**Hand-over after the visit: steering and throttle servo for 1:10 cars**

The customer builds 1:10 radio-controlled cars and sells spares. He needs a standard-size analog RC servo, the same unit for steering and throttle, 200,000 a year.

**Work**
- 3 kg cm (0.29 N m) stall torque at 4.8 V. The receiver supplies 4.8 to 6 V.
- 60 degrees in 0.22 s or less at 4.8 V.
- Travel of 90 degrees each side of neutral. Neutral is a 1.5 ms pulse; 0.4 ms more or less gives about 40 degrees. A longer pulse turns it clockwise, seen from the shaft.
- No more than 3 degrees of lost motion at the horn.
- Steering loads it with about 0.1 N m, with stalls at full lock. The shortest horn has a 10 mm radius. The car's linkage has its own servo saver.

**Fit**
- It drops into the car's tray, 2 to 3 mm thick, through an opening of 41 x 20.5 mm. Four fixings on 48 x 10 mm, with rubber mounts that need 4.3 mm holes.
- Shaft on the centre line, 10.1 mm from the middle of that pattern.
- At most 30 mm below the mounting face, 17 mm above it, and 61 mm long overall.
- Horns have the common 25-tooth spline, 5.9 mm across, held by a 2.6 mm self-tapping screw.
- The receiver has three 0.64 mm square pins at 2.54 mm pitch, 200 mm away.
- At most 45 g with its lead.

**Surroundings**
- -20 to 60 °C, on dusty, dry tracks. Waterproofing isn't asked for.

**Our side**
We have our own toolroom, presses, plastics and rubber moulding, small turning and milling, gear cutting and electronics assembly. Outside suppliers cover castings, sintered parts, springs, bearings, motors, fasteners, plating and cable sets.

The designer's answer:

**A ratio between two limits**

The opening fixes the motor first. With 1.1 mm walls a 19.8 mm wide case has 17.6 mm inside, which takes a brushed motor of the 020 size, 17.1 mm across and 18 mm long. At 6 V it gives 2.4 mN m stalled and 18,600 rpm free, so at 4.8 V about 1.92 mN m and 14,900 rpm. I assume that 65% of the torque gets through the train. Then 294 N mm needs 294 / (1.92 x 0.65) = 236:1. Speed sets the other limit: 60 degrees in 0.22 s is 45 rpm, so even without drag the ratio must stay under about 330:1.

Three stages would need about 6.2:1 each. A last pinion of 13 teeth at module 0.5 then wants an 81-tooth wheel, 41 mm across, in a case half that wide. So I take four stages: 9:51, 10:50, 10:35 and 13:32, or 244:1. A first stage of 10:62 at module 0.25 would fit the same 9 mm centres, but with weaker teeth.

At 6 V the stall torque is 2.4 x 244 x 0.65 = 380 N mm. That is the load case for the mechanics. On a 10 mm horn it also pushes the shaft sideways with 38 N.

**Folding the train over the motor**

In a row, the four centre distances add up to 38.3 mm before any wheel radius is counted, so the train can't lie straight in 41 mm. I fold it onto two pins. The first and third gears share a centre pin at X 1.15. The second gear turns on an end pin at X 10.15, directly above the motor shaft. Output to motor is then only 20.25 mm.

The motor stands upright. Lying down it would be 17.1 mm high instead of 18, which saves under a millimetre and costs a right-angle stage.

The end pin needs a foot where the motor pinion already stands. A small tower on the deck bridges the pinion and carries the pin, and the second gear is shaped like a hat to cover it. The tower is open toward the first gear. That gear comes down 0.65 mm to one side, passes the tower's cap with 0.2 mm to spare, and is nudged into mesh before its pin goes in.

**Teeth and shafts at stall**

The output gear has an 8 mm pitch radius, so its teeth carry 380 / 8 = 47.5 N. A 16:41 pair at module 0.4 would put about a fifth more load on each unit of face and module. I choose 13:32 at module 0.5 with a 25 degree pressure angle, and 4.1 mm of face in mesh. My estimate, still to be tested, is at most 38 MPa at any acetal tooth root and 55 MPa in glass-filled nylon. Cold acetal yields near 65 MPa, so plastic gears bear a cold stall. The output and second gears are acetal, the third gear between them is PA6-GF30, and the fast first gear is PA6. All are moulded at this volume, with both rings of teeth of each double gear in one mould half so that they run true to each other. The motor pinion is hobbed brass, pressed on.

The pins are bought needle rollers of 1.5 mm. Both tooth forces on the third gear, about 75 N together, placed at the middle of the 8.25 mm span give 75 x 8.25 / 4 = 155 N mm, or about 470 MPa. Hardened bearing steel, which yields above 1,500 MPa, bears that easily.

The output gear runs below on a hollow spigot of the deck and above in a pressed-in nylon bushing. Horn and tooth forces together put up to 68 N on the bushing: 68 / (6 x 1.9) = 6 MPa. For slow swings that doesn't call for a ball bearing.

**Reading the shaft itself**

A potentiometer on an earlier gear would leave the last mesh outside the loop. I put it under the output instead. Its flatted shaft rises through the spigot into a slot in the gear. Crush ribs stand 0.04 mm into each flat, and others grip the body, so the sensor adds no play of its own. It turns 110 degrees each way. A tab on the output gear meets stops in the top cover at 100, so normal travel never hits them and the potentiometer never reaches its own ends.

**A deck with a lid on each side**

A tub with one lid would need a separate plate between motor and gears. A three-piece case puts that plate, the deck, into the middle moulding, where one tool sets the motor seat, both pins and the spigot. All three pieces are ABS. Mounting tabs are part of the top cover. Four 2 x 28 thread-forming screws run from below through the whole stack and enter the top cover by 5.2 mm.

Draft of 0.5 degrees widens the body from 40.0 x 19.8 at the seam to 40.4 x 20.2 at the bottom rim, still inside the opening. The rubber grommet round the lead adds 1.5 mm at one end, which makes 41.9 mm, so the servo has to tilt through the tray. That is why the grommet sits low and its outer flange is only 3.9 mm tall.

The board lies against the motor's end cap, 0.5 mm clear of the bottom cover. It holds an analog controller and a full bridge of four MOSFETs. It also needs a limit that averages how long the bridge is on and cuts its drive back when a stall or a held load lasts; that isn't in the model yet. A resettable fuse in the motor's line would be simpler, but the motor has only 6 / 0.97 = 6.2 ohms. Half an ohm more would take the stall torque at 4.8 V from 305 to 282 N mm, under the 294 needed. Motor tags and potentiometer legs go straight into the board, so the three lead wires are the only cable, and none crosses a moving joint. The lead is bought with its plug crimped on.

**Putting it together**

The pinion goes on the motor and the bushing into the top cover. The potentiometer is clipped into the middle case from below, then the motor goes in and is screwed from above. First gear, both pins, second gear, output gear and third gear follow, greased, and the top cover closes them in. The board, with its lead, comes next and is soldered in place, so its joints bear no strain. A 1.5 ms pulse and a trimmer set neutral. Then come the bottom cover, the screws and the label. The four screws open the case again to change the second, third or output gear. The first gear comes out only after its pin is pulled, and the motor and potentiometer have to be unsoldered.

**Against the brief**

- Torque at 4.8 V: 1.92 x 244 x 0.65 = 305 N mm against 294: not shown yet. The margin is thin and rests on the assumed efficiency, and 0.2 ohm in lead and bridge would nearly use it up; to be tested. If it falls short, the ratio must rise.
- Speed: 0.16 s for 60 degrees without drag; I expect 0.19 s against 0.22. To be tested.
- Travel: the layout allows 90 degrees each side, with stops at 100. At 40 degrees for 0.4 ms, full travel needs pulses from 0.6 to 2.4 ms; a receiver that sends only 1 to 2 ms gets about 50 degrees each side. The customer has to say which his sends. Travel, pulse scale and sense: to be tested.
- Lost motion: about 2 degrees estimated against 3; to be tested.
- Holding 0.1 N m: fine in passing, missed if held for good at 6 V and 60 °C. I estimate 1.6 W in a closed case, which is too much. A stall at 6 V puts 6 x 0.97 = 5.8 W into it, which can burn out the motor and burn a hand, so the board must get its limit before release. Its level and delay still have to be set, by heating tests at 6 V and 60 °C, and it costs holding force at full lock.
- Stall loads: borne cold by my estimate; to be tested. At 60 °C acetal yields near 42 MPa, which leaves no reserve for blows. Repeated hot stalls aren't covered: tooth fatigue, with leaning pins, has to be worked out before release, and the teeth made wider if it fails. There is no clutch, so the car's servo saver is needed.
- Opening: the body fits. I estimate that tilting needs 40.9 of the 41 mm in a 3 mm tray; to be tested. If it binds, the grommet must stick out less.
- Fixings (4.3 mm holes on 48 x 10 mm), shaft position (10.1 mm), spline (25 teeth, 5.9 mm) and plug (three ways at 2.54 mm): met.
- Depth 26.7 of 30 mm, height above the face 15.0 of 17 mm, length 55.2 of 61 mm: met.
- Lead: about 250 mm with its plug against 200, met.
- Mass: about 40 g estimated against 45; to be weighed.
- Temperature: to be tested. Dust: lapped seams and a grommet only; to be tested.
- Volume: moulded and bought parts suit 200,000 a year.

Some weak spots stay open. The bushing's play runs from 0.02 to 0.35 mm over its tolerances, and at 60 °C the tightest pair has just none left, so its bore must grow or its tolerances narrow. The pins can lean about half a degree where the two mouldings differ. Only 0.35 mm of roof is left over the end pin's socket, under the label; a moulding trial must show that it fills.

How long does your steering hold 0.1 N m at a stretch? If that's minutes on a hot day, the limit will let it give way, and the motor or its cooling must change.

design.py (build123d, millimetres) builds the pieces and their assembly, and ends with product, the parts list, where each made piece names the folder of its shop programs. Its other words: bodies: what moves as one, the first standing still; joins: how the copies of a body hold; joints: a tree, each at 0 in the pose drawn; stops: copies that meet at the end of a range; couples: gears, screws, belts and cables; cables: drawn only; order: each copy with the way it comes from, and how far; show: about six seconds of the product at work; part_of: the larger machine; yearly: how many are made in a year; spec: the ratings, loads, sizes and flows of such a product; drives: what moves each axis; tolerances: datums, sizes and fits that matter, by piece. Part 1 of 2:

FILE: design.py
"""Standard-size analog RC servo, 3 kg cm: three-piece case, four spur stages, potentiometer feedback."""

import math
from collections import namedtuple

from build123d import *

# The servo's own frame: Z out of the shaft from the underside of the bottom cover, X along the case toward the motor, Y across.

# Moulding
DRAFT = 0.5
SHUT_DRAFT = 4  # where steel shuts on steel
WALL = 1.1
FIT = 0.05  # a side, between case pieces
LEAD_IN = 0.3
ROOT_R = 0.3  # inside corners

# Case
CASE_L, CASE_W, CORNER_R = 40.0, 19.8, 1.1  # at the seam; it tilts into the standard tray opening of 41 x 20.5
RIM_Z, SEAM_Z, TOP_Z, SEAM_BREAK = 2.0, 24.4, 36.0, 0.15
SCREW_PITCH = (35.2, 15.0)

# Gear train from the motor to the output. Shift and thinning are in modules; in the last two stages the backlash comes off the stronger gear alone
Stage = namedtuple("Stage", "module pinion wheel pressure_angle shift pinion_thinning wheel_thinning")
STAGE_1 = Stage(0.3, 9, 51, 20, 0.35, 0.1, 0.1)
STAGE_2 = Stage(0.3, 10, 50, 20, 0.3, 0.05, 0.1)
STAGE_3 = Stage(0.4, 10, 35, 20, 0.4, 0, 0.1)
STAGE_4 = Stage(0.5, 13, 32, 25, 0, 0.1, 0)
OUTPUT_X = -10.1
CENTRE_X = OUTPUT_X + STAGE_4.module * (STAGE_4.pinion + STAGE_4.wheel) / 2
MOTOR_X = CENTRE_X + STAGE_1.module * (STAGE_1.pinion + STAGE_1.wheel) / 2
TRAVEL, STOP_ANGLE = 90, 100  # each side of neutral: the controller's range, and the hard stops, inside the potentiometer's 110

# Gear pins, needle rollers that are pressed into the middle case and slip into the top cover
PIN_D, CENTRE_PIN_L, END_PIN_L = 1.5, 12.8, 7.8
CENTRE_PIN_Z, END_PIN_Z = 22.3, 27.6
PIN_END_R, PIN_SEAT_D, SOCKET_D, GEAR_BORE = 0.15, 1.48, 1.52, 1.54
PIN_PLAY, PIN_LEAD_IN, DECK_BOSS_D, CENTRE_BOSS_D, END_BOSS_D = 0.1, 0.2, 3.2, 3.6, 3.0
END_PLAY = 0.2  # of each gear stack

# Gears: the height at which each one's teeth begin, then its other sizes and heights
FIRST_Z, FIRST_FACE, FIRST_H = 23.5, 1.0, 3.2
FIRST_RECESS, FIRST_DISH = (3.6, 0.45), (8.6, 13.2, 0.25)
SECOND_Z, SECOND_FACE, SECOND_H = 24.9, 1.4, 9.1
HAT_D, HAT_BORE, HAT_H, HAT_DEPTH, HAT_DRAFT = 9.4, 7.7, 5.9, 4.7, 2
THIRD_Z, THIRD_FACE, THIRD_H = FIRST_Z + FIRST_H, 2.8, 7.3
THIRD_RECESS, THIRD_DISH = (4.2, 2.0), (8.4, 10.8, 1.0)
OUTPUT_Z, OUTPUT_FACE = 26.6, 4.2
OUTPUT_DISH = (7.2, 11.6, 2.2)
COLLAR_D, COLLAR_H = 8.8, 0.6
SHOULDER_Z, JOURNAL_D = 34.4, 6.0
STOP_TAB_W, STOP_TAB_R, STOP_TAB_Z = 3.0, 6.9, 34.0
PINION_Z, PINION_H, PINION_BORE = 23.2, 2.5, 1.48
FIRST_GATE_X, SECOND_GATE_X, THIRD_GATE_X, GEAR_GATE_POCKET = 3.2, 5.2, 3.5, (2.0, 0.3)  # each gate's mark lies sunk in a pocket

# Output spline: Futaba 25T, for a 2.6 self-tapping horn screw
SPLINE_TEETH, SPLINE_D, SPLINE_ROOT_D, SPLINE_Z, TIP_Z = 25, 5.9, 5.3, 38.0, 41.7
HORN_HOLE_D, HORN_HOLE_DEPTH = 2.1, 7.0

# Output bushing
BUSHING_Z, BUSHING_H, BUSHING_SEAT_D, BUSHING_PRESS, BUSHING_BORE = SHOULDER_Z + END_PLAY, 2.2, 8.2, 0.08, 6.2  # the bore as moulded; most of the press passes through the thin wall and closes it
BUSHING_D = BUSHING_SEAT_D + BUSHING_PRESS
BUSHING_LEAD_IN = 0.6  # at its seat, with room for its gate mark

# Top cover
EDGE_R, CROWN_R = 0.6, 0.8
BEVEL_L, BEVEL_H = 1.5, 2.0  # at the cable end
SHOULDER_X, SHOULDER_DROP = 0.3, 3.8
PAD_L, PAD_W, PAD_FLARE, PAD_R = 13.3, 16.8, 0.3, 0.4
TAB_Z, TAB_T, TAB_SPAN, TAB_W, TAB_R, TAB_EDGE_R = 26.7, 2.5, 55.2, 17.4, 1.3, 0.3
MOUNT_PITCH, MOUNT_D = (48, 10), 4.3  # standard servo mounting holes
GUSSET_W, GUSSET_H, GUSSET_X = 1.2, 2.0, 23.8
RELIEF_X, RELIEF = 18.8, 0.1  # the skirt steps in under each tab, flush with the middle case's end
COVER_L = CASE_L + 2 * RELIEF
RECESS_X, RECESS_W, RECESS_DEPTH, RECESS_R = (-17.6, -0.1), 16.8, 0.3, 1.2
BULGE_R, BUTTON_R, BUTTON_H = 3.4, 2.0, 0.2
DIMPLE_X, DIMPLE_Y, DIMPLE_D, DIMPLE_DEPTH = -2.3, 5.2, 3.2, 0.15
BOSS_FOOT_D, BOSS_TOP_D, BOSS_Z, BOSS_BLEND_R, BOSS_STEP_D, SHAFT_HOLE_D = 12.6, 9.8, 37.6, 1.0, 8.8, 6.6
LABEL_X, LABEL_L, LABEL_W, LABEL_T, LABEL_R, LABEL_GAP = 6.9, 11.0, 15.2, 0.15, 0.5, 0.15
CEILING_Z = TOP_Z - RECESS_DEPTH - WALL
SCREW_BOSS_R, PILOT_D, PILOT_DEPTH = 1.9, 1.6, 6.5
STOP_Z, STOP_R, STOP_L, STOP_FOOT_L = 31.3, 4.9, 2.6, 7.5
STOP_CORE_D, STOP_CORE_AT = 2.0, (2.5, 2.7)

# Middle case, inside
SEAT_Z, RIM_T = 2.6, 0.7
DECK_UNDER_Z, DECK_Z = 21.8, 23.1
LIP_T, LIP_H = 0.9, 0.8
POST_R, SCREW_HOLE_D = 2.3, 2.15
PEDESTAL_D, PEDESTAL_Z, SPIGOT_D, SPIGOT_BORE, SPIGOT_Z, SPIGOT_PLAY = 6.2, 25.5, 5.1, 3.35, 28.6, 0.06
DECK_RIB_T, DECK_RIB_Z = 1.5, 25.4
TOWER_D, TOWER_W, TOWER_BORE, TOWER_ROOF_Z, TOWER_CAP_D, TOWER_CAP_FLAT = 7.0, 6.5, 4.6, 26.6, 4.4, 1.6
MOTOR_SEAT_D, MOTOR_SEAT_LEAD_IN, MOTOR_SCREW_HOLE_D, MOTOR_PEG = 5.03, 0.15, 1.8, (1.6, 0.8)
GEAR_ROOM = 0.3
GEAR_ENTRY, GEAR_ENTRY_ROOM = 0.65, 0.15  # the first gear comes down this far off its pin, past the tower's cap, and is nudged into mesh
CRADLE_X, CRADLE_H, CRADLE_PLAY = 4.0, 8.0, 0.1
HOOK_X, HOOK_W, HOOK_T, HOOK_BARB, HOOK_NOSE, HOOK_PLAY, WINDOW_W = 2.9, 3.6, 0.95, 0.4, 1.6, 0.15, 1.5
POT_RIB_Y, POT_RIB_T, POT_RIB_L, POT_RIB_H, POT_RIB_NOSE = 3.9, 0.9, 1.5, 3.0, 0.8
CRUSH = 0.04  # how far a crush rib stands into what it grips

# Bottom cover
HEAD_SEAT_Z, HEAD_NOTCH_R, BOTTOM_EDGE_R, BOTTOM_PLAY = 1.6, 2.1, 0.7, 0.1
GATE_POCKET = (3.0, 0.1)
BOARD_RELIEF = (1.3, 0.3)  # from the case's outside, and deep: the cover seats on the case and never on the board

# Case screws: thread-forming, small pan head with cross recess
SCREW_D, SCREW_L, SCREW_THREAD_L, SCREW_THREAD_PITCH, SCREW_SHANK_D = 2.0, 28, 8, 0.6, 1.7
SCREW_HEAD_D, SCREW_HEAD_H, CROSS_W, CROSS_DEPTH = 3.5, 1.4, 0.5, 1.0

# Motor screws: ISO 7045 M1.6 x 3
MOTOR_SCREW_D, MOTOR_SCREW_L, MOTOR_SCREW_THREAD_PITCH, MOTOR_SCREW_HEAD = 1.6, 3, 0.35, (3.2, 1.3)

# Board
BOARD_L, BOARD_W, BOARD_T = 37.2, 17.0, 1.0
BOARD_NOTCH_R, BOARD_CABLE_NOTCH, BOARD_MOTOR_HOLE = 2.6, (0.7, 7.4, 0.5), 5.4
TAG_HOLE_D, LEG_HOLE_D, WIRE_HOLE_D, WIRE_PAD_X, WIRE_PAD_PITCH = 1.8, 1.1, 0.8, -15.9, 2.0

# Motor of the 020 size
MOTOR_D, MOTOR_L, MOTOR_SHAFT_D = 17.1, 18.0, 1.5
MOTOR_BOSS_D, MOTOR_BOSS_H, MOTOR_TAG_Y, MOTOR_TAG = 5.0, 1.2, 6.0, (1.5, 0.3)
MOTOR_HOLE_PITCH, MOTOR_HOLE_DEPTH, MOTOR_VENT_D, MOTOR_VENT_AT = 10.0, 2.4, 2.0, (4.4, 4.4)
END_CAP_D, END_CAP_H = 16.5, 1.0
BOARD_Z = DECK_UNDER_Z - MOTOR_L - BOARD_T  # the board lies against the motor's end cap
LEAD_OUT = 1.9  # how far tags and legs reach below the board's top

# Potentiometer
POT_Z, POT_W, POT_H, POT_BUSH_D, POT_BUSH_H, POT_SEAT_D = 20.3, 11.0, 5.0, 4.6, 2.5, 7.0
POT_SHAFT_D, POT_FLATS, POT_SHAFT_Z, POT_PLAY = 3.0, 2.0, 32.4, 0.15
SLOT_RIB_R, SLOT_RIB_L, SLOT_RIB_PITCH = 0.2, 2.2, 1.4
BARB_Z = POT_Z - POT_H - HOOK_PLAY
POT_LEG, POT_LEG_X, POT_LEG_KNEE, POT_RIVET, POT_RIVET_PITCH = (0.3, 0.8), -13.0, 2.0, (1.4, 0.3), 8.0
POT_LEG_POINT = 0.25

# Lead, grommet and plug
PITCH = 2.54  # JR / Futaba servo plug, for 0.64 square pins
WIRE_D = 1.2
WIRE_Z = BOARD_Z + BOARD_T + WIRE_D / 2
GROMMET_NECK_W, GROMMET_RIM, GROMMET_OUT, GROMMET_IN, GROMMET_TAPER = 5.4, 0.7, 1.5, 0.9, 12
GROMMET_H, GROMMET_BROW = 3.0, 0.2  # low, so that the case tilts through its tray
NECK_SQUEEZE, WIRE_SQUEEZE = 0.3, 0.2  # together a fifth of the rubber round the lead
GROMMET_SLOT = (3 * WIRE_D - WIRE_SQUEEZE, WIRE_D - WIRE_SQUEEZE)
PLUG_L, PLUG_W, PLUG_T, PLUG_KEY, PLUG_MOUTH = 14.0, 7.9, 2.6, 0.5, 1.0
PLUG_WINDOW_X, PLUG_WINDOW_L, PLUG_FLAP_L, PLUG_SLIT, PLUG_NOSE = 7.8, 2.2, 3.2, 0.25, 0.8
CONTACT_W, CONTACT_T, CONTACT_BOX_L, CONTACT_TAIL_L = 1.7, 0.2, 5.3, 6.5
PLUG_AT, PLUG_YAW, PLUG_PITCH, PLUG_ROLL = (1.7, 32.3), 22, 23, 62

LEAD = [
    (-25.5, -4, 10.5, 0, 1.3), (-29.5, -4, 10, 10, 1.6), (-34.5, -4.5, 8.5, 20, 1.8), (-40.5, -6.5, 7.5, 20, 1.7), (-47, -8.5, 6.5, 20, 1.3),
    (-52.5, -11.5, 5.5, 20, 1.2), (-58.5, -12, 4.5, 10, 1.2), (-66, -10, 3, -10, 1.2), (-73, -9, 2, -40, 1.2), (-79.5, -6.5, 2, -30, 1.2),
    (-85, -1.5, 2, 0, 1.2), (-88, 5.5, 2, 20, 1.2), (-88.5, 13, 2, 50, 1.2), (-88, 18, 2, 90, 1.2), (-88.5, 23, 3, 120, 1.2),
    (-87.5, 27, 5, 160, 1.2), (-84, 29.5, 7.5, 200, 1.2), (-79, 32, 9.5, 210, 1.2), (-73.5, 35, 9.5, 210, 1.2), (-68.5, 33.5, 6, 190, 1.2),
    (-65.5, 30.5, 4, 190, 1.2), (-61.5, 28, 2.5, 180, 1.2), (-59, 24, 2, 160, 1.2), (-59, 18, 2, 150, 1.2), (-59.5, 9.5, 2, 160, 1.2),
    (-58.5, 3.5, 2, 180, 1.2), (-54, -0.5, 2, 200, 1.2), (-49, 2.5, 4, 240, 1.2), (-46.5, 6.5, 6.5, 270, 1.7), (-44, 12, 9, 310, 2.6),
    (-40.5, 16.5, 11.5, 370, 2.6), (-35, 19, 13, 490, 1.3), (-30, 21, 13, 530, 1.2), (-23.5, 22, 13, 550, 1.2), (-18.5, 26, 13, 560, 1.2),
    (-14.5, 30, 13.5, 620, 1.4), (-10, 32, 13, 670, 1.9), (-4.5, 32, 10.5, 680, 2.2),
]

ON_BASE = (Align.CENTER, Align.CENTER, Align.MIN)
ON_TOP = (Align.CENTER, Align.CENTER, Align.MAX)


def lean(height, angle=DRAFT):
    return height * math.tan(math.radians(angle))


def level(z):
    return Plane.XY.offset(z)


def downward(sketch):
    """The same sketch facing down, so that it is extruded and drafted toward the bottom."""
    return [-face for face in sketch.faces()]


def circles(part, z, *diameters):
    """The circular edges of these diameters at height z."""
    return part.edges().filter_by(GeomType.CIRCLE).filter_by(lambda e: abs(e.arc_center.Z - z) < 0.01 and any(abs(2 * e.radius - d) < 0.1 for d in diameters))


def tip_radius(stage, pinion=False):
    return stage.module * (stage.pinion / 2 + 1 + stage.shift if pinion else stage.wheel / 2 + 1 - stage.shift)


def case_outline(z, inset=0.0, length=CASE_L):
    """The case's outline at height z; its draft makes it wider toward the bottom."""
    grow = lean(SEAM_Z - z) - inset
    with BuildSketch(level(z)) as outline:
        RectangleRounded(length + 2 * grow, CASE_W + 2 * grow, max(CORNER_R + grow, LEAD_IN))
    return outline.sketch


def corner_blocks(z, radius, reach=None):
    """Four blocks, each rounded about a screw and reaching out to its corner of the case."""
    reach = reach or CASE_W / 2 - SCREW_PITCH[1] / 2 - WALL / 2
    with BuildSketch(level(z)) as blocks:
        with Locations((SCREW_PITCH[0] / 2 - radius, SCREW_PITCH[1] / 2 - radius)):
            Rectangle(radius + reach, radius + reach, align=(Align.MIN, Align.MIN))
        fillet(blocks.vertices().group_by(Axis.X)[0].sort_by(Axis.Y)[0], radius)
        mirror(about=Plane.YZ)
        mirror(about=Plane.XZ)
    return blocks.sketch


def disc(z, diameter, x=0.0):
    with BuildSketch(level(z)) as sketch:
        with Locations((x, 0)):
            Circle(diameter / 2)
    return sketch.sketch


def ring(z, inner, outer):
    with BuildSketch(level(z)) as sketch:
        Circle(outer / 2)
        Circle(inner / 2, mode=Mode.SUBTRACT)
    return sketch.sketch


def oblong(z, x0, x1, y0, y1):
    with BuildSketch(level(z)) as sketch:
        with Locations(((x0 + x1) / 2, (y0 + y1) / 2)):
            Rectangle(abs(x1 - x0), abs(y1 - y0))
    return sketch.sketch


def teeth(z, stage, pinion=False, gap_first=False):
    """Involute teeth with round roots. A tooth points along +X, or with gap_first a gap along -X."""
    count, shift, thinning = (stage.pinion, stage.shift, stage.pinion_thinning) if pinion else (stage.wheel, -stage.shift, stage.wheel_thinning)
    module, pressure = stage.module, math.radians(stage.pressure_angle)
    base_r = module * count / 2 * math.cos(pressure)
    tip_r = tip_radius(stage, pinion)
    root_r = tip_r - 2.25 * module
    foot_r = max(base_r, root_r + 0.25 * module)
    pitch = 2 * math.pi / count

    def half_tooth(r):
        roll = math.acos(min(base_r / r, 1))
        return (math.pi / 2 + 2 * shift * math.tan(pressure) - thinning) / count + math.tan(pressure) - pressure - math.tan(roll) + roll

    def polar(r, angle):
        return r * math.cos(angle), r * math.sin(angle)

    radii = [foot_r + (tip_r - foot_r) * share for share in (0, 0.2, 0.55, 1)]
    middle = gap_first * (math.pi + pitch / 2)
    rising = [polar(r, middle - half_tooth(r)) for r in radii]
    falling = [polar(r, middle + half_tooth(r)) for r in reversed(radii)]
    with BuildLine() as tooth:
        Spline(rising)
        ThreePointArc(rising[-1], polar(tip_r, middle), falling[0])
        Spline(falling)
        ThreePointArc(falling[-1], polar(root_r, middle + pitch / 2), polar(foot_r, middle + pitch - half_tooth(foot_r)))
    with BuildSketch(level(z)) as outline:
        make_face([edge.rotate(Axis.Z, 360 * k / count) for k in range(count) for edge in tooth.edges()])
    return outline.sketch


def shoulder_profile(below=0.0):
    """The top cover's side view: level over the output, sloping down over the motor. below: that far inside it."""
    end = (CASE_L if below else COVER_L) / 2
    top = CEILING_Z if below else TOP_Z
    knee = SHOULDER_X + (TOP_Z - top - below) * (end - SHOULDER_X) / SHOULDER_DROP
    with BuildSketch(Plane.XZ) as profile:
        Polygon((-end, DECK_Z), (end, DECK_Z), (end, TOP_Z - SHOULDER_DROP - below), (knee, top),
                (-end + BEVEL_L + below / 2, top), (-end, TOP_Z - BEVEL_H - 2 * below), align=None)
    return profile.sketch


def under_tabs():
    """Side view of the two places under the tabs where the skirt steps in."""
    foot = RELIEF_X - lean(TAB_Z - DECK_Z, SHUT_DRAFT)
    with BuildSketch(Plane.XZ) as profile:
        Polygon((foot, DECK_Z), (TAB_SPAN, DECK_Z), (TAB_SPAN, TAB_Z), (RELIEF_X, TAB_Z), align=None)
        mirror(about=Plane.YZ)
    return profile.sketch


def hook_section(z, side, near, far):
    """A level section through a potentiometer hook or its window, from near to far off the case's middle plane."""
    half = HOOK_W / 2 - lean(DECK_UNDER_Z - z, SHUT_DRAFT)
    x = OUTPUT_X - side * HOOK_X
    return oblong(z, x - half, x + half, side * near, side * far)


def hook_window(side):
    """The two end sections of the room in front of a hook, from its barb up through the deck."""
    face, rise = POT_W / 2 + FIT, DECK_Z - BARB_Z
    return [hook_section(BARB_Z, side, face - WINDOW_W + lean(rise, SHUT_DRAFT), face), hook_section(DECK_Z, side, face - WINDOW_W, face + lean(rise))]


def cable_notch():
    """End view of the grommet's notch in the middle case."""
    top = SEAT_Z + GROMMET_H
    low, high = (GROMMET_NECK_W / 2 + lean(WIRE_Z - z, SHUT_DRAFT) for z in (RIM_Z, top))
    with BuildSketch(Plane.YZ.offset(-CASE_L / 2)) as notch:
        Polygon((-low, RIM_Z), (low, RIM_Z), (high, top), (-high, top), align=None)
    return notch.sketch


def make_top_cover():
    ramp_drop = SHOULDER_DROP + EDGE_R

    def crown_edges(part):
        return part.edges().filter_by(lambda e: e.bounding_box().min.Z > TAB_Z and (abs(e.center().Y) > 1 or abs(e.center().X) > RELIEF_X - FIT))

    def pad_edges(part):
        return (part.edges() - part.edges().group_by(Axis.Z)[0]).filter_by(lambda e: e.center().X > 1)

    with BuildPart() as cover:
        extrude(case_outline(SEAM_Z, length=COVER_L), amount=TOP_Z - SEAM_Z, taper=DRAFT)
        extrude(shoulder_profile(), amount=CASE_W, both=True, mode=Mode.INTERSECT)
        fillet(crown_edges(cover), CROWN_R)

        # The label pad stays level over the second gear, then drops at 45 degrees
        with BuildPart() as pad:
            loft([oblong(TOP_Z, 0, PAD_L, -PAD_W / 2, PAD_W / 2),
                  oblong(TOP_Z - ramp_drop, 0, PAD_L + ramp_drop, -PAD_W / 2 - PAD_FLARE, PAD_W / 2 + PAD_FLARE)])
            fillet(pad_edges(pad), PAD_R)

        # Mounting tabs with their gussets, and the step under them
        with BuildPart(mode=Mode.SUBTRACT):
            extrude(under_tabs(), amount=CASE_W, both=True)
            extrude(downward(case_outline(TAB_Z, RELIEF, COVER_L)), amount=TAB_Z - DECK_Z, taper=DRAFT, mode=Mode.SUBTRACT)
        with BuildSketch(level(TAB_Z)):
            RectangleRounded(TAB_SPAN, TAB_W, TAB_R)
        extrude(amount=TAB_T, taper=DRAFT)
        fillet(cover.edges().filter_by_position(Axis.Z, TAB_Z + TAB_T - FIT, TAB_Z + TAB_T + FIT).filter_by(lambda e: abs(e.center().X) > MOUNT_PITCH[0] / 2 - WALL), TAB_EDGE_R)
        tab_tops = cover.edges().filter_by(Axis.Y).filter_by_position(Axis.Z, TAB_Z + FIT, TAB_Z + TAB_T + FIT)
        fillet(tab_tops.filter_by_position(Axis.X, -COVER_L / 2, COVER_L / 2), ROOT_R)
        with GridLocations(*MOUNT_PITCH, 2, 2):
            Cylinder(MOUNT_D / 2, TOP_Z, align=ON_BASE, mode=Mode.SUBTRACT)
        with BuildSketch(Plane.XZ):
            with Locations((0, TAB_Z + TAB_T)):
                Polygon((-GUSSET_X, 0), (GUSSET_X, 0), (CASE_L / 2 - RELIEF, GUSSET_H), (RELIEF - CASE_L / 2, GUSSET_H), align=None)
        extrude(amount=GUSSET_W / 2, both=True)

        # The face: recess, dimples, label seat, the button over the centre pin, and the stepped boss
        recess_z = TOP_Z - RECESS_DEPTH
        with BuildSketch(level(recess_z)) as recess:
            with Locations((sum(RECESS_X) / 2, 0)):
                Rectangle(RECESS_X[1] - RECESS_X[0], RECESS_W)
            with Locations((CENTRE_X, 0)):
                Circle(BULGE_R, mode=Mode.SUBTRACT)
            fillet(recess.vertices(), RECESS_R)
        extrude(amount=RECESS_DEPTH, mode=Mode.SUBTRACT)
        with Locations((DIMPLE_X, DIMPLE_Y, recess_z), (DIMPLE_X, -DIMPLE_Y, recess_z)):
            Cone(DIMPLE_D / 2 - DIMPLE_DEPTH / 2, DIMPLE_D / 2, DIMPLE_DEPTH, align=ON_TOP, mode=Mode.SUBTRACT)
        extrude(disc(TOP_Z, 2 * BUTTON_R, CENTRE_X), amount=BUTTON_H)
        with BuildSketch(level(TOP_Z - LABEL_T)):
            with Locations((LABEL_X, 0)):
                RectangleRounded(LABEL_L + 2 * LABEL_GAP, LABEL_W + 2 * LABEL_GAP, LABEL_R + LABEL_GAP)
        extrude(amount=WALL, mode=Mode.SUBTRACT)
        with Locations((OUTPUT_X, 0, recess_z)):
            Cone(BOSS_FOOT_D / 2, BOSS_TOP_D / 2, BOSS_Z - recess_z, align=ON_BASE)
        fillet(circles(cover, recess_z, BOSS_FOOT_D), BOSS_BLEND_R)
        fillet(circles(cover, BOSS_Z, BOSS_TOP_D), PAD_R)
        extrude(disc(BOSS_Z, BOSS_STEP_D, OUTPUT_X), amount=SPLINE_Z - BOSS_Z, taper=SHUT_DRAFT)

        # The gear room
        with BuildPart(mode=Mode.SUBTRACT) as room:
            extrude(case_outline(SEAM_Z, WALL), amount=CEILING_Z - SEAM_Z, taper=DRAFT)
            extrude(shoulder_profile(WALL), amount=CASE_W, both=True, mode=Mode.INTERSECT)
            fillet(crown_edges(room), ROOT_R - FIT)
            with BuildPart() as under_pad:
                half, ramp_x = PAD_W / 2 - WALL, PAD_L + TOP_Z - CEILING_Z - WALL * math.sqrt(2)
                loft([oblong(CEILING_Z, 0, ramp_x, -half, half), oblong(CEILING_Z - ramp_drop, 0, ramp_x + ramp_drop, -half - PAD_FLARE, half + PAD_FLARE)])
                fillet(pad_edges(under_pad), ROOT_R)
            extrude(downward(corner_blocks(CEILING_Z, SCREW_BOSS_R)), amount=CEILING_Z - SEAM_Z, taper=DRAFT, mode=Mode.SUBTRACT)
        with Locations((0, 0, SEAM_Z)):
            with GridLocations(*SCREW_PITCH, 2, 2):
                Cone(PILOT_D / 2, PILOT_D / 2 - lean(PILOT_DEPTH), PILOT_DEPTH, align=ON_BASE, mode=Mode.SUBTRACT)
                Cone(SCREW_D / 2, PILOT_D / 2 - LEAD_IN, 2 * LEAD_IN, align=ON_BASE, mode=Mode.SUBTRACT)

        # Two cored wedges, tied to roof and side wall, that stop the output gear's tab
        with BuildSketch(level(CEILING_Z)) as stops:
            nose = Vector(STOP_TAB_W / 2, STOP_R).rotate(Axis.Z, 90 - STOP_ANGLE)
            with Locations((OUTPUT_X + nose.X, nose.Y)):
                reach = CASE_W / 2 - WALL / 2 - nose.Y
                Polygon((0, 0), (STOP_L, 0), (STOP_FOOT_L, reach), (lean(reach, STOP_ANGLE - 90), reach), align=None)
                with Locations(STOP_CORE_AT):
                    Circle(STOP_CORE_D / 2, mode=Mode.SUBTRACT)
            mirror(about=Plane.XZ)
        extrude(downward(stops.sketch), amount=CEILING_Z - STOP_Z, taper=DRAFT)

        # Bushing seat and pin sockets
        extrude(disc(CEILING_Z, BUSHING_SEAT_D, OUTPUT_X), amount=BUSHING_Z + BUSHING_H - CEILING_Z, mode=Mode.SUBTRACT)
        fillet(circles(cover, BUSHING_Z + BUSHING_H, BUSHING_SEAT_D), ROOT_R)
        extrude(disc(CEILING_Z, BUSHING_SEAT_D + 2 * BUSHING_LEAD_IN, OUTPUT_X), amount=BUSHING_LEAD_IN + FIT, taper=45, mode=Mode.SUBTRACT)
        extrude(disc(CEILING_Z, SHAFT_HOLE_D, OUTPUT_X), amount=SPLINE_Z - CEILING_Z, mode=Mode.SUBTRACT)
        for x, boss_d, gear_top, pin_top in ((CENTRE_X, CENTRE_BOSS_D, THIRD_Z + THIRD_H - THIRD_RECESS[1], CENTRE_PIN_Z + CENTRE_PIN_L),
                                             (MOTOR_X, END_BOSS_D, SECOND_Z + SECOND_H, END_PIN_Z + END_PIN_L)):
            mouth_z = gear_top + END_PLAY
            extrude(downward(disc(CEILING_Z, boss_d, x)), amount=CEILING_Z - mouth_z, taper=DRAFT)
            fillet(circles(cover, CEILING_Z, boss_d), ROOT_R)
            extrude(disc(mouth_z, SOCKET_D, x), amount=pin_top + PIN_PLAY - mouth_z, mode=Mode.SUBTRACT)
            extrude(disc(mouth_z, SOCKET_D + 2 * PIN_LEAD_IN, x), amount=LEAD_IN, taper=45, mode=Mode.SUBTRACT)
    return cover.part


def make_middle_case():
    first_room = tip_radius(STAGE_1) + GEAR_ROOM
    hook_y = POT_W / 2 + FIT
    with BuildPart() as case:
        extrude(case_outline(RIM_Z), amount=SEAM_Z - RIM_Z, taper=DRAFT)
        chamfer(case.edges().group_by(Axis.Z)[-1], SEAM_BREAK)

        # The room under the deck, with a screw post in each corner and two ribs that cradle the motor
        with BuildPart(mode=Mode.SUBTRACT) as room:
            depth = DECK_UNDER_Z - SEAT_Z
            with BuildSketch(level(SEAT_Z)) as floor_plan:
                add(case_outline(SEAT_Z, WALL).moved(Pos(0, 0, -SEAT_Z)))
                add(corner_blocks(0, POST_R - lean(depth)), mode=Mode.SUBTRACT)
                with Locations((MOTOR_X, 0)):
                    Circle(MOTOR_D / 2 + CRADLE_PLAY + lean(depth))
                fillet(floor_plan.vertices().filter_by(lambda v: abs(v.Y) > CASE_W / 2 - WALL or abs(v.X) > CASE_L / 2 - WALL), EDGE_R)
            extrude(amount=depth, taper=DRAFT)
            fillet(room.edges().group_by(Axis.Z)[-1], ROOT_R)
        with BuildSketch(level(DECK_UNDER_Z)) as cradle:
            with Locations((CRADLE_X, 0)):
                Rectangle(WALL, CASE_W - WALL)
            with Locations((MOTOR_X, 0)):
                Circle(MOTOR_D / 2 + CRADLE_PLAY, mode=Mode.SUBTRACT)
        extrude(downward(cradle.sketch), amount=CRADLE_H, taper=DRAFT)
        extrude(case_outline(RIM_Z, RIM_T), amount=SEAT_Z - RIM_Z, taper=DRAFT, mode=Mode.SUBTRACT)
        extrude(cable_notch(), amount=2 * WALL, both=True, mode=Mode.SUBTRACT)

        # The lip that locates the top cover, and the sunken, ribbed deck inside it
        with BuildPart() as lip:
            extrude(case_outline(SEAM_Z, WALL + FIT), amount=LIP_H, taper=DRAFT)
            chamfer(lip.edges().group_by(Axis.Z)[-1], LEAD_IN - FIT)
            extrude(corner_blocks(SEAM_Z, SCREW_BOSS_R + GEAR_ROOM), amount=LIP_H, mode=Mode.SUBTRACT)
        with BuildPart(mode=Mode.SUBTRACT):
            lip_z = SEAM_Z + LIP_H
            extrude(downward(case_outline(lip_z, WALL + FIT + LIP_T)), amount=lip_z - DECK_Z, taper=DRAFT)
            with BuildSketch(level(lip_z)) as wheels:
                with Locations((CENTRE_X - GEAR_ENTRY / 2, 0)):
                    SlotCenterToCenter(GEAR_ENTRY, 2 * first_room)
            extrude(downward(wheels.sketch), amount=lip_z - DECK_Z, taper=DRAFT)
            extrude(downward(disc(lip_z, 2 * (tip_radius(STAGE_2) + GEAR_ROOM), MOTOR_X)), amount=lip_z - DECK_Z, taper=DRAFT)
            extrude(corner_blocks(DECK_Z, SCREW_BOSS_R + GEAR_ROOM), amount=SEAM_Z - DECK_Z, mode=Mode.SUBTRACT)
        rib, rib_x, rib_y = DECK_RIB_T / 2, CASE_L / 2 - WALL - LIP_T / 2, CASE_W / 2 - WALL - LIP_T / 2
        extrude(oblong(DECK_Z, OUTPUT_X - rib, OUTPUT_X + rib, -rib_y, rib_y), amount=DECK_RIB_Z - DECK_Z, taper=DRAFT)
        extrude(oblong(DECK_Z, -rib_x, OUTPUT_X, -rib, rib), amount=DECK_RIB_Z - DECK_Z, taper=DRAFT)

        # The output gear's spigot, with the potentiometer's seat under it
        extrude(disc(DECK_Z, PEDESTAL_D, OUTPUT_X), amount=PEDESTAL_Z - DECK_Z, taper=DRAFT)
        entry = disc(PEDESTAL_Z, 2 * (tip_radius(STAGE_1) + GEAR_ENTRY_ROOM), CENTRE_X - GEAR_ENTRY)
        extrude(downward(entry), amount=PEDESTAL_Z - DECK_Z, taper=DRAFT, mode=Mode.SUBTRACT)
        extrude(disc(PEDESTAL_Z, SPIGOT_D, OUTPUT_X), amount=SPIGOT_Z - PEDESTAL_Z)
        chamfer(case.edges().group_by(Axis.Z)[-1], LEAD_IN)
        extrude(downward(disc(DECK_UNDER_Z, POT_SEAT_D, OUTPUT_X)), amount=DECK_UNDER_Z - POT_Z, taper=DRAFT)
        extrude(disc(POT_Z, POT_BUSH_D + 2 * FIT, OUTPUT_X), amount=POT_BUSH_H + 2 * FIT, mode=Mode.SUBTRACT)
        extrude(disc(POT_Z, POT_BUSH_D + 2 * LEAD_IN, OUTPUT_X), amount=LEAD_IN, taper=45, mode=Mode.SUBTRACT)
        extrude(disc(POT_Z, SPIGOT_BORE, OUTPUT_X), amount=SPIGOT_Z - POT_Z, taper=DRAFT, mode=Mode.SUBTRACT)

        # Two hooks that clip the potentiometer, each moulded through a window in the deck
        for side in (1, -1):
            loft([hook_section(DECK_UNDER_Z, side, hook_y - HOOK_BARB, hook_y + HOOK_T + lean(DECK_UNDER_Z - BARB_Z, 2 * DRAFT)),
                  hook_section(BARB_Z - LEAD_IN, side, hook_y - HOOK_BARB, hook_y + HOOK_T),
                  hook_section(BARB_Z - HOOK_NOSE, side, hook_y + 2 * FIT, hook_y + HOOK_T - FIT)], ruled=True)
            loft(hook_window(side), mode=Mode.SUBTRACT)

        # Four crush ribs with a lead-in keep the potentiometer's body from turning
        near = POT_W / 2 - CRUSH - lean(DECK_UNDER_Z - POT_Z)
        for end in (1, -1):
            for y in (POT_RIB_Y, -POT_RIB_Y):
                loft([oblong(DECK_UNDER_Z - h, OUTPUT_X + end * (near + lean(h) + relief), OUTPUT_X + end * (near + POT_RIB_L - lean(h)),
                             y - POT_RIB_T / 2 + lean(h), y + POT_RIB_T / 2 - lean(h))
                      for h, relief in ((0, 0), (POT_RIB_H, 0), (POT_RIB_H + POT_RIB_NOSE, HOOK_BARB))], ruled=True)

        # The tower that bridges the motor pinion and carries the end pin; it is open toward the first gear
        cap_z = SECOND_Z + HAT_DEPTH
        with BuildPart():
            with BuildSketch(level(DECK_Z)):
                with Locations((MOTOR_X, 0)):
                    Circle(TOWER_D / 2)
                with Locations((CENTRE_X + first_room, 0)):
                    Rectangle(TOWER_D, TOWER_W, align=(Align.MIN, Align.CENTER), mode=Mode.INTERSECT)
            extrude(amount=TOWER_ROOF_Z + WALL - DECK_Z, taper=DRAFT)
            with BuildSketch(level(TOWER_ROOF_Z)):
                with Locations((MOTOR_X, 0)):
                    Circle(TOWER_CAP_D / 2)
                with Locations((MOTOR_X - TOWER_CAP_FLAT, 0)):
                    Rectangle(TOWER_D, TOWER_D, align=(Align.MIN, Align.CENTER), mode=Mode.INTERSECT)
            extrude(amount=cap_z - TOWER_ROOF_Z, taper=DRAFT)
        extrude(disc(DECK_Z, TOWER_BORE, MOTOR_X), amount=TOWER_ROOF_Z - DECK_Z, taper=SHUT_DRAFT, mode=Mode.SUBTRACT)

        # The motor's seat, its two screw holes, and a peg in its vent hole that lets it go in one way round only
        extrude(disc(DECK_UNDER_Z, MOTOR_SEAT_D, MOTOR_X), amount=DECK_Z - DECK_UNDER_Z, mode=Mode.SUBTRACT)
        extrude(disc(DECK_UNDER_Z, MOTOR_SEAT_D + 2 * MOTOR_SEAT_LEAD_IN, MOTOR_X), amount=LEAD_IN, taper=45, mode=Mode.SUBTRACT)
        with Locations((MOTOR_X, 0, DECK_UNDER_Z)):
            with GridLocations(0, MOTOR_HOLE_PITCH, 1, 2):
                Cylinder(MOTOR_SCREW_HOLE_D / 2, DECK_Z - DECK_UNDER_Z, align=ON_BASE, mode=Mode.SUBTRACT)
            with Locations(MOTOR_VENT_AT):
                Cone(MOTOR_PEG[0] / 2 - PIN_LEAD_IN, MOTOR_PEG[0] / 2, MOTOR_PEG[1], align=ON_TOP)

        # Pin seats and screw holes
        extrude(disc(DECK_Z, DECK_BOSS_D, CENTRE_X), amount=FIRST_Z + FIRST_RECESS[1] - DECK_Z, taper=SHUT_DRAFT)
        for x, pin_z, mouth_z in ((CENTRE_X, CENTRE_PIN_Z, FIRST_Z + FIRST_RECESS[1]), (MOTOR_X, END_PIN_Z, cap_z)):
            extrude(disc(pin_z, PIN_SEAT_D, x), amount=mouth_z - pin_z, mode=Mode.SUBTRACT)
            extrude(downward(disc(mouth_z, PIN_SEAT_D + 2 * PIN_LEAD_IN, x)), amount=LEAD_IN, taper=45, mode=Mode.SUBTRACT)
        half = (SEAM_Z - SEAT_Z) / 2
        with Locations((0, 0, SEAT_Z + half)):
            with GridLocations(*SCREW_PITCH, 2, 2):
                Cone(SCREW_HOLE_D / 2, SCREW_HOLE_D / 2 + lean(half), half, align=ON_BASE, mode=Mode.SUBTRACT)
                Cone(SCREW_HOLE_D / 2 + lean(half), SCREW_HOLE_D / 2, half, align=ON_TOP, mode=Mode.SUBTRACT)
    return case.part


def make_bottom_cover():
    with BuildPart() as cover:
        extrude(downward(case_outline(SEAT_Z, RIM_T + BOTTOM_PLAY)), amount=SEAT_Z, taper=DRAFT)
        fillet(cover.edges().group_by(Axis.Z)[0], BOTTOM_EDGE_R)
        extrude(corner_blocks(0, HEAD_NOTCH_R), amount=HEAD_SEAT_Z, taper=DRAFT, mode=Mode.SUBTRACT)

        # A tongue closes the grommet's notch, and lets the cover go in one way only
        half = GROMMET_NECK_W / 2
        extrude(oblong(SEAT_Z, -CASE_L / 2 - lean(SEAM_Z - SEAT_Z), -CASE_L / 2 + WALL, -half, half), amount=RIM_Z - SEAT_Z)

        # Room for the solder joints
        with BuildPart(mode=Mode.SUBTRACT) as room:
            extrude(downward(case_outline(SEAT_Z, RIM_T + BOTTOM_PLAY + WALL)), amount=SEAT_Z - WALL, taper=DRAFT)
            extrude(corner_blocks(WALL, HEAD_NOTCH_R + WALL), amount=SEAT_Z - WALL, taper=DRAFT, mode=Mode.SUBTRACT)
            fillet(room.edges().group_by(Axis.Z)[0], ROOT_R)
        with BuildPart(mode=Mode.SUBTRACT):
            extrude(downward(case_outline(SEAT_Z, BOARD_RELIEF[0])), amount=BOARD_RELIEF[1])
            extrude(corner_blocks(0, HEAD_NOTCH_R + FIT), amount=SEAT_Z, mode=Mode.SUBTRACT)
        extrude(disc(0, GATE_POCKET[0]), amount=GATE_POCKET[1], taper=45, mode=Mode.SUBTRACT)  # sinks the gate's mark
        with GridLocations(*SCREW_PITCH, 2, 2):
            Cylinder(SCREW_HOLE_D / 2 + FIT, SEAT_Z, align=ON_BASE, mode=Mode.SUBTRACT)
    return cover.part


def make_first_gear():
    with BuildPart() as gear:
        extrude(teeth(0, STAGE_1), amount=FIRST_FACE)
        extrude(ring(FIRST_FACE, *FIRST_DISH[:2]), amount=-FIRST_DISH[2], mode=Mode.SUBTRACT)
        fillet(circles(gear, FIRST_FACE - FIRST_DISH[2], *FIRST_DISH[:2]), FIRST_DISH[2] - FIT)
        extrude(teeth(FIRST_FACE, STAGE_2, pinion=True), amount=FIRST_H - FIRST_FACE)
        extrude(disc(0, FIRST_RECESS[0]), amount=FIRST_RECESS[1], mode=Mode.SUBTRACT)
        extrude(disc(0, GEAR_BORE), amount=FIRST_H, mode=Mode.SUBTRACT)
        chamfer(circles(gear, FIRST_H, GEAR_BORE), PIN_LEAD_IN)
        extrude(disc(0, GEAR_GATE_POCKET[0], FIRST_GATE_X), amount=GEAR_GATE_POCKET[1], taper=30, mode=Mode.SUBTRACT)
    return gear.part


def make_second_gear():
    with BuildPart() as gear:
        extrude(teeth(0, STAGE_2, gap_first=True), amount=SECOND_FACE)
        extrude(disc(SECOND_FACE, HAT_D), amount=HAT_H - SECOND_FACE, taper=DRAFT)
        fillet(gear.edges().group_by(Axis.Z)[-1] + circles(gear, SECOND_FACE, HAT_D), EDGE_R)
        extrude(teeth(HAT_H, STAGE_3, pinion=True, gap_first=True), amount=SECOND_H - HAT_H)
        extrude(disc(0, HAT_BORE), amount=HAT_DEPTH, taper=HAT_DRAFT, mode=Mode.SUBTRACT)
        fillet(circles(gear, HAT_DEPTH, HAT_BORE - 2 * lean(HAT_DEPTH, HAT_DRAFT)), EDGE_R)
        extrude(disc(0, GEAR_BORE), amount=SECOND_H, mode=Mode.SUBTRACT)
        chamfer(circles(gear, HAT_DEPTH, GEAR_BORE), LEAD_IN)
        extrude(disc(0, GEAR_GATE_POCKET[0], SECOND_GATE_X), amount=GEAR_GATE_POCKET[1], taper=30, mode=Mode.SUBTRACT)
    return gear.part


def make_third_gear():
    wheel_z = THIRD_H - THIRD_FACE
    with BuildPart() as gear:
        extrude(teeth(0, STAGE_4, pinion=True, gap_first=True), amount=wheel_z)
        extrude(teeth(wheel_z, STAGE_3), amount=THIRD_FACE)
        extrude(ring(wheel_z, *THIRD_DISH[:2]), amount=THIRD_DISH[2], mode=Mode.SUBTRACT)
        extrude(disc(THIRD_H, THIRD_RECESS[0]), amount=-THIRD_RECESS[1], mode=Mode.SUBTRACT)
        fillet(circles(gear, wheel_z + THIRD_DISH[2], *THIRD_DISH[:2]) + circles(gear, THIRD_H - THIRD_RECESS[1], THIRD_RECESS[0]), ROOT_R)
        extrude(disc(0, GEAR_BORE), amount=THIRD_H, mode=Mode.SUBTRACT)
        chamfer(circles(gear, 0, GEAR_BORE), PIN_LEAD_IN)
        extrude(downward(disc(THIRD_H, GEAR_GATE_POCKET[0], THIRD_GATE_X)), amount=GEAR_GATE_POCKET[1], taper=30, mode=Mode.SUBTRACT)
    return gear.part


def make_output_gear():
    web = OUTPUT_FACE - OUTPUT_DISH[2]
    thrust, shoulder, spline, tip = (z - OUTPUT_Z for z in (SPIGOT_Z, SHOULDER_Z, SPLINE_Z, TIP_Z))
    with BuildPart() as gear:
        extrude(teeth(0, STAGE_4), amount=OUTPUT_FACE)
        extrude(downward(disc(OUTPUT_FACE, OUTPUT_DISH[1])), amount=OUTPUT_DISH[2], taper=DRAFT, mode=Mode.SUBTRACT)
        extrude(downward(disc(0, COLLAR_D)), amount=COLLAR_H, taper=30)
        extrude(disc(web, OUTPUT_DISH[0]), amount=shoulder - web, taper=DRAFT)
        fillet(circles(gear, web, *OUTPUT_DISH[:2]), EDGE_R)
        extrude(oblong(web, -STOP_TAB_R, 0, -STOP_TAB_W / 2, STOP_TAB_W / 2), amount=STOP_TAB_Z - OUTPUT_Z - web, taper=DRAFT)
        extrude(disc(shoulder, JOURNAL_D), amount=spline - shoulder)

        # Spline, with a lead-in for the horn, and the hole for the horn's screw
        with BuildPart():
            step = 360 / SPLINE_TEETH
            corners = ((SPLINE_ROOT_D, -0.42), (SPLINE_D, -0.1), (SPLINE_D, 0.1), (SPLINE_ROOT_D, 0.42))
            with BuildSketch(level(spline)):
                Polygon(*[Vector(d / 2, 0).rotate(Axis.Z, (k + share) * step) for k in range(SPLINE_TEETH) for d, share in corners], align=None)
            extrude(amount=tip - spline)
            with Locations((0, 0, tip)):
                Cone((SPLINE_D - LEAD_IN) / 2 + lean(tip - spline, 30), (SPLINE_D - LEAD_IN) / 2, tip - spline, align=ON_TOP, mode=Mode.INTERSECT)
        extrude(downward(disc(tip, HORN_HOLE_D)), amount=HORN_HOLE_DEPTH, taper=DRAFT, mode=Mode.SUBTRACT)
        extrude(downward(disc(tip, HORN_HOLE_D + 2 * LEAD_IN)), amount=2 * LEAD_IN, taper=45, mode=Mode.SUBTRACT)

        # Bore for the deck's spigot, and the slot whose four crush ribs turn the potentiometer without lost motion
        extrude(disc(-COLLAR_H, SPIGOT_D + SPIGOT_PLAY), amount=thrust + COLLAR_H, mode=Mode.SUBTRACT)
        extrude(disc(-COLLAR_H, SPIGOT_D + 2 * LEAD_IN), amount=LEAD_IN, taper=45, mode=Mode.SUBTRACT)
        slot_depth = POT_SHAFT_Z + LEAD_IN - SPIGOT_Z
        with BuildSketch(level(thrust)):
            Circle(POT_SHAFT_D / 2 + FIT + lean(slot_depth))
            Rectangle(POT_W, POT_FLATS + POT_PLAY + 2 * lean(slot_depth), mode=Mode.INTERSECT)
        extrude(amount=slot_depth, taper=DRAFT, mode=Mode.SUBTRACT)
        extrude(disc(thrust, POT_SHAFT_D + 2 * LEAD_IN), amount=3 * LEAD_IN, taper=45, mode=Mode.SUBTRACT)
        with Locations((0, 0, thrust + slot_depth)):
            with GridLocations(SLOT_RIB_PITCH, POT_FLATS + 2 * (SLOT_RIB_R - CRUSH), 2, 2):
                Cylinder(SLOT_RIB_R, SLOT_RIB_L, align=ON_TOP)
    return gear.part


def make_motor_pinion():
    with BuildPart() as pinion:
        extrude(teeth(0, STAGE_1, pinion=True, gap_first=True), amount=PINION_H)
        extrude(disc(0, PINION_BORE), amount=PINION_H, mode=Mode.SUBTRACT)
    return pinion.part


def make_bushing():
    with BuildPart() as bushing:
        extrude(ring(0, BUSHING_BORE, BUSHING_D), amount=BUSHING_H)
        chamfer(bushing.edges().group_by(Axis.Z)[-1].sort_by(SortBy.RADIUS)[-1], LEAD_IN)
        chamfer(bushing.edges().group_by(Axis.Z)[0].sort_by(SortBy.RADIUS)[0], LEAD_IN)
    return bushing.part


def make_grommet():
    """Drawn free, before case and lead squeeze it. Its origin lies on the lead's axis, in the outer face of the case's end wall."""
    middle = SEAT_Z + GROMMET_H / 2 - WIRE_Z
    with BuildPart() as grommet:
        with BuildSketch(Plane.YZ):
            with Locations((0, middle)):
                Trapezoid(GROMMET_NECK_W + NECK_SQUEEZE + lean(GROMMET_H, SHUT_DRAFT), GROMMET_H + NECK_SQUEEZE, 90 - SHUT_DRAFT)
        extrude(amount=WALL + FIT)
        with BuildSketch(Plane.YZ):
            with Locations((0, middle + (GROMMET_BROW - GROMMET_RIM) / 2)):
                RectangleRounded(GROMMET_NECK_W + 2 * GROMMET_RIM, GROMMET_H + GROMMET_RIM + GROMMET_BROW, EDGE_R)
        extrude(amount=-GROMMET_OUT, taper=GROMMET_TAPER)
        with BuildSketch(Plane.YZ.offset(WALL + FIT)):
            with Locations((0, middle + GROMMET_RIM / 2)):
                RectangleRounded(GROMMET_NECK_W + 2 * GROMMET_RIM, GROMMET_H + GROMMET_RIM, EDGE_R)
        extrude(amount=GROMMET_IN)
        with BuildSketch(Plane.YZ):
            SlotOverall(*GROMMET_SLOT)
        extrude(amount=GROMMET_OUT + WALL, both=True, mode=Mode.SUBTRACT)
    return grommet.part


def make_label():
    with BuildPart() as label:
        with BuildSketch():
            RectangleRounded(LABEL_L, LABEL_W, LABEL_R)
        extrude(amount=LABEL_T)
    return label.part


def make_board():
    with BuildPart() as board:
        with BuildSketch():
            Rectangle(BOARD_L, BOARD_W)
            add(corner_blocks(0, BOARD_NOTCH_R), mode=Mode.SUBTRACT)
            with Locations((-BOARD_L / 2, 0)):
                RectangleRounded(2 * BOARD_CABLE_NOTCH[0], *BOARD_CABLE_NOTCH[1:], mode=Mode.SUBTRACT)
            with Locations((MOTOR_X, 0)):
                Circle(BOARD_MOTOR_HOLE / 2, mode=Mode.SUBTRACT)
            with Locations((MOTOR_X, MOTOR_TAG_Y), (MOTOR_X, -MOTOR_TAG_Y)):
                Circle(TAG_HOLE_D / 2, mode=Mode.SUBTRACT)
            for x, pitch, diameter in ((POT_LEG_X, PITCH, LEG_HOLE_D), (WIRE_PAD_X, WIRE_PAD_PITCH, WIRE_HOLE_D)):
                with Locations((x, 0)):
                    with GridLocations(0, pitch, 1, 3):
                        Circle(diameter / 2, mode=Mode.SUBTRACT)
        extrude(amount=BOARD_T)
    return board.part


def make_motor():
    """The can with its bearing boss, two tapped holes and a vent hole; the front face is at z = 0."""
    with BuildPart() as motor:
        Cylinder(MOTOR_D / 2, MOTOR_L - END_CAP_H, align=ON_TOP)
        fillet(motor.edges().group_by(Axis.Z)[-1], EDGE_R)
        Cylinder(MOTOR_BOSS_D / 2, MOTOR_BOSS_H, align=ON_BASE)
        chamfer(motor.edges().group_by(Axis.Z)[-1], LEAD_IN)
        with GridLocations(0, MOTOR_HOLE_PITCH, 1, 2):
            Cylinder(MOTOR_SCREW_D / 2, MOTOR_HOLE_DEPTH, align=ON_TOP, mode=Mode.SUBTRACT)
        with Locations(MOTOR_VENT_AT):
            Cylinder(MOTOR_VENT_D / 2, MOTOR_HOLE_DEPTH, align=ON_TOP, mode=Mode.SUBTRACT)
        extrude(disc(-MOTOR_L, MOTOR_SHAFT_D + FIT), amount=MOTOR_L + MOTOR_BOSS_H, mode=Mode.SUBTRACT)
    return motor.part


def make_motor_end_cap():
    """The plastic brush holder, which keeps the can off the board; its outer face is at z = 0."""
    with BuildPart() as cap:
        Cylinder(END_CAP_D / 2, END_CAP_H, align=ON_BASE)
        Cylinder(MOTOR_BOSS_D / 2, MOTOR_BOSS_H, align=ON_TOP)
        chamfer(cap.edges().group_by(Axis.Z)[0], LEAD_IN)
    return cap.part


def make_motor_tag():
    with BuildPart() as tag:
        Box(*MOTOR_TAG, LEAD_OUT, align=ON_TOP)
        chamfer(tag.edges().group_by(Axis.Z)[0].filter_by(Axis.Y), LEAD_IN)
    return tag.part


def make_motor_rotor():
    with BuildPart() as rotor:
        extrude(disc(END_CAP_H - MOTOR_L, MOTOR_SHAFT_D), amount=MOTOR_L - END_CAP_H + PINION_Z + PINION_H - DECK_UNDER_Z)
        chamfer(rotor.edges().group_by(Axis.Z)[-1], LEAD_IN)
    return rotor.part

def make_motor_screw():
    head_d, head_h = MOTOR_SCREW_HEAD
    with BuildPart() as screw:
        Cylinder(head_d / 2, head_h, align=ON_BASE)
        fillet(screw.edges().group_by(Axis.Z)[-1], EDGE_R)
        with BuildSketch(level(head_h)):
            Rectangle(MOTOR_SCREW_D, CROSS_W)
            Rectangle(CROSS_W, MOTOR_SCREW_D)
        extrude(amount=-CROSS_DEPTH, mode=Mode.SUBTRACT)
        Cylinder(MOTOR_SCREW_D / 2, MOTOR_SCREW_L, align=ON_TOP)
        chamfer(screw.edges().group_by(Axis.Z)[0], PIN_LEAD_IN)
    return screw.part


def make_potentiometer():
    """Square body and bush; the face that seats is at z = 0."""
    with BuildPart() as pot:
        with BuildSketch():
            RectangleRounded(POT_W, POT_W, EDGE_R)
        extrude(amount=-POT_H)
        Cylinder(POT_BUSH_D / 2, POT_BUSH_H, align=ON_BASE)
        chamfer(pot.edges().group_by(Axis.Z)[-1], LEAD_IN)
        with GridLocations(POT_RIVET_PITCH, POT_RIVET_PITCH, 2, 2):
            Cylinder(POT_RIVET[0] / 2, POT_RIVET[1], align=ON_BASE)
        extrude(disc(WALL - POT_H, POT_SHAFT_D + FIT), amount=POT_H + POT_BUSH_H, mode=Mode.SUBTRACT)
    return pot.part


def make_potentiometer_leg():
    """It leaves the body's side and slants in to the board, clear of the lead's pads."""
    root_z, side_x = WALL - POT_H, -POT_W / 2 - POT_LEG[1]
    foot_x, board_z = POT_LEG_X - OUTPUT_X, BOARD_Z + BOARD_T - POT_Z
    with BuildPart() as leg:
        with BuildSketch(Plane.XZ):
            with BuildLine():
                FilletPolyline((-POT_W / 2, root_z), (side_x, root_z), (side_x, -POT_H - POT_LEG_KNEE), (foot_x, board_z + POT_LEG_KNEE), (foot_x, board_z - LEAD_OUT), radius=EDGE_R)
            trace(line_width=POT_LEG[0])
        extrude(amount=POT_LEG[1] / 2, both=True)
        chamfer(leg.edges().group_by(Axis.Z)[0].filter_by(Axis.X), POT_LEG_POINT)
    return leg.part


def make_potentiometer_shaft():
    flats_z, top = SPIGOT_Z - LEAD_IN - POT_Z, POT_SHAFT_Z - POT_Z
    with BuildPart() as shaft:
        extrude(disc(WALL - POT_H, POT_SHAFT_D), amount=top + POT_H - WALL)
        for side in (1, -1):
            extrude(oblong(flats_z, -POT_W, POT_W, side * POT_FLATS / 2, side * POT_W), amount=top, mode=Mode.SUBTRACT)
        chamfer(shaft.edges().group_by(Axis.Z)[-1], LEAD_IN)
    return shaft.part


def make_pin(length):
    with BuildPart() as pin:
        Cylinder(PIN_D / 2, length, align=ON_BASE)
        fillet(pin.edges().filter_by(GeomType.CIRCLE), PIN_END_R)
    return pin.part


def make_centre_pin():
    return make_pin(CENTRE_PIN_L)


def make_end_pin():
    return make_pin(END_PIN_L)


def make_case_screw():
    with BuildPart() as screw:
        Cylinder(SCREW_HEAD_D / 2, SCREW_HEAD_H, align=ON_BASE)
        fillet(screw.edges().group_by(Axis.Z)[-1], EDGE_R)
        with BuildSketch(level(SCREW_HEAD_H)):
            Rectangle(SCREW_D, CROSS_W)
            Rectangle(CROSS_W, SCREW_D)
        extrude(amount=-CROSS_DEPTH, mode=Mode.SUBTRACT)
        Cylinder(SCREW_SHANK_D / 2, SCREW_L - SCREW_THREAD_L, align=ON_TOP)
        extrude(disc(-SCREW_L, SCREW_D), amount=SCREW_THREAD_L)
        chamfer(screw.edges().group_by(Axis.Z)[0], LEAD_IN)
    return screw.part


def make_plug_housing():
    """Three ways along +X from the wire end; windows and latch flaps face +Z."""
    bore = CONTACT_W + FIT
    with BuildPart() as plug:
        Box(PLUG_L, PLUG_W, PLUG_T, align=(Align.MIN, Align.CENTER, Align.CENTER))
        chamfer(plug.edges().filter_by(Axis.X).group_by(Axis.Z)[0], PLUG_KEY)
        chamfer(plug.edges().group_by(Axis.X)[-1], CONTACT_T)
        with Locations((0, 0, -PLUG_T / 2)):
            Box(PLUG_NOSE, PLUG_W - 2 * PLUG_KEY, PLUG_KEY, align=(Align.MIN, Align.CENTER, Align.MAX))  # finger ridge
        with BuildSketch(Plane.YZ):
            with GridLocations(PITCH, 0, 3, 1):
                Rectangle(bore, bore)
        extrude(amount=PLUG_L - PLUG_NOSE, mode=Mode.SUBTRACT)
        with BuildSketch(Plane.YZ.offset(PLUG_L)):
            with GridLocations(PITCH, 0, 3, 1):
                Rectangle(PLUG_MOUTH, PLUG_MOUTH)
        extrude(amount=-PLUG_NOSE, mode=Mode.SUBTRACT)
        with BuildSketch():
            with Locations((PLUG_WINDOW_X, 0)):
                with GridLocations(0, PITCH, 1, 3):
                    Rectangle(PLUG_WINDOW_L, bore, align=(Align.MIN, Align.CENTER))
                    Rectangle(PLUG_FLAP_L, bore, align=(Align.MAX, Align.CENTER))
                    Rectangle(PLUG_FLAP_L, bore - 2 * PLUG_SLIT, align=(Align.MAX, Align.CENTER), mode=Mode.SUBTRACT)
        extrude(amount=PLUG_T, mode=Mode.SUBTRACT)
        with Locations((PLUG_WINDOW_X, 0, bore / 2)):
            with GridLocations(0, PITCH, 1, 3):
                Box(PLUG_NOSE, bore - 2 * PLUG_SLIT, LEAD_IN, align=(Align.MAX, Align.CENTER, Align.MAX))  # each flap's catch
    return plug.part


def make_plug_contact():
    """A box socket along +X, with its crimp tail behind the origin."""
    inner = CONTACT_W - 2 * CONTACT_T
    with BuildPart() as contact:
        with BuildSketch(Plane.YZ.offset(-CONTACT_TAIL_L)):
            RectangleRounded(CONTACT_W, CONTACT_W, LEAD_IN)
            Rectangle(inner, inner, mode=Mode.SUBTRACT)
        extrude(amount=CONTACT_TAIL_L + CONTACT_BOX_L)
        Box(CONTACT_TAIL_L / 3, CONTACT_W, CONTACT_W, align=(Align.MAX, Align.CENTER, Align.MIN), mode=Mode.SUBTRACT)
    return contact.part


LYING = Location((0, 0, CASE_W / 2 + lean(SEAM_Z - RIM_Z)), (90, 0, 0))
PLUG_TURN = Rot(0, 0, PLUG_YAW) * Rot(0, PLUG_PITCH, 0) * Rot(PLUG_ROLL, 0, 0)
PLUG = Pos(*PLUG_AT, -(PLUG_TURN * make_plug_housing()).bounding_box().min.Z) * PLUG_TURN
GROMMET_X = -CASE_L / 2 - lean(SEAM_Z - WIRE_Z)
CONTACT_X = PLUG_WINDOW_X + FIT


def place(x, y, z):
    return LYING * Pos(x, y, z)


def point(x, y, z, frame=LYING):
    return [round(v, 3) for v in (frame * Pos(x, y, z)).position]


def way(x, y, z, frame=LYING):
    return point(x, y, z, Location((0, 0, 0), frame.orientation))


def wire(side, colour):
    """One wire of the lead, from its pad through the grommet to its contact; side 1 is white, 0 red, -1 black."""
    inner_x = GROMMET_X + WALL + GROMMET_IN
    spread = 2 * math.atan2(side * (WIRE_PAD_PITCH - WIRE_D), WIRE_PAD_X - inner_x)
    inside = [point(x, side * WIRE_D, WIRE_Z) for x in (inner_x, GROMMET_X - GROMMET_OUT)]
    at_plug = [point(x, side * PITCH, 0, PLUG) for x in (0, CONTACT_X - CONTACT_TAIL_L / 2)]
    spine = [Vector(*p[:3]) for p in (point(GROMMET_X - GROMMET_OUT, 0, WIRE_Z), *LEAD, point(0, 0, 0, PLUG))]
    through = [["case", point(WIRE_PAD_X, side * WIRE_PAD_PITCH, WIRE_Z), way(-math.cos(spread), -math.sin(spread), 0)]]
    through += [["case", p, way(-1, 0, 0)] for p in inside]
    for before, here, after, (*_, twist, black_gap) in zip(spine, spine[1:], spine[2:], LEAD):
        along = (after - before).normalized()
        up = (Vector(0, 0, 1) - along * along.Z).normalized().rotate(Axis((0, 0, 0), along), twist)
        spot = here + up * side * (black_gap if side < 0 else WIRE_D)
        through.append(["case", [round(v, 2) for v in spot], [round(v, 3) for v in along]])
    through += [["case", p, way(1, 0, 0, PLUG)] for p in at_plug]
    return {"d": WIRE_D, "finish": f"{colour} plastic", "through": through}
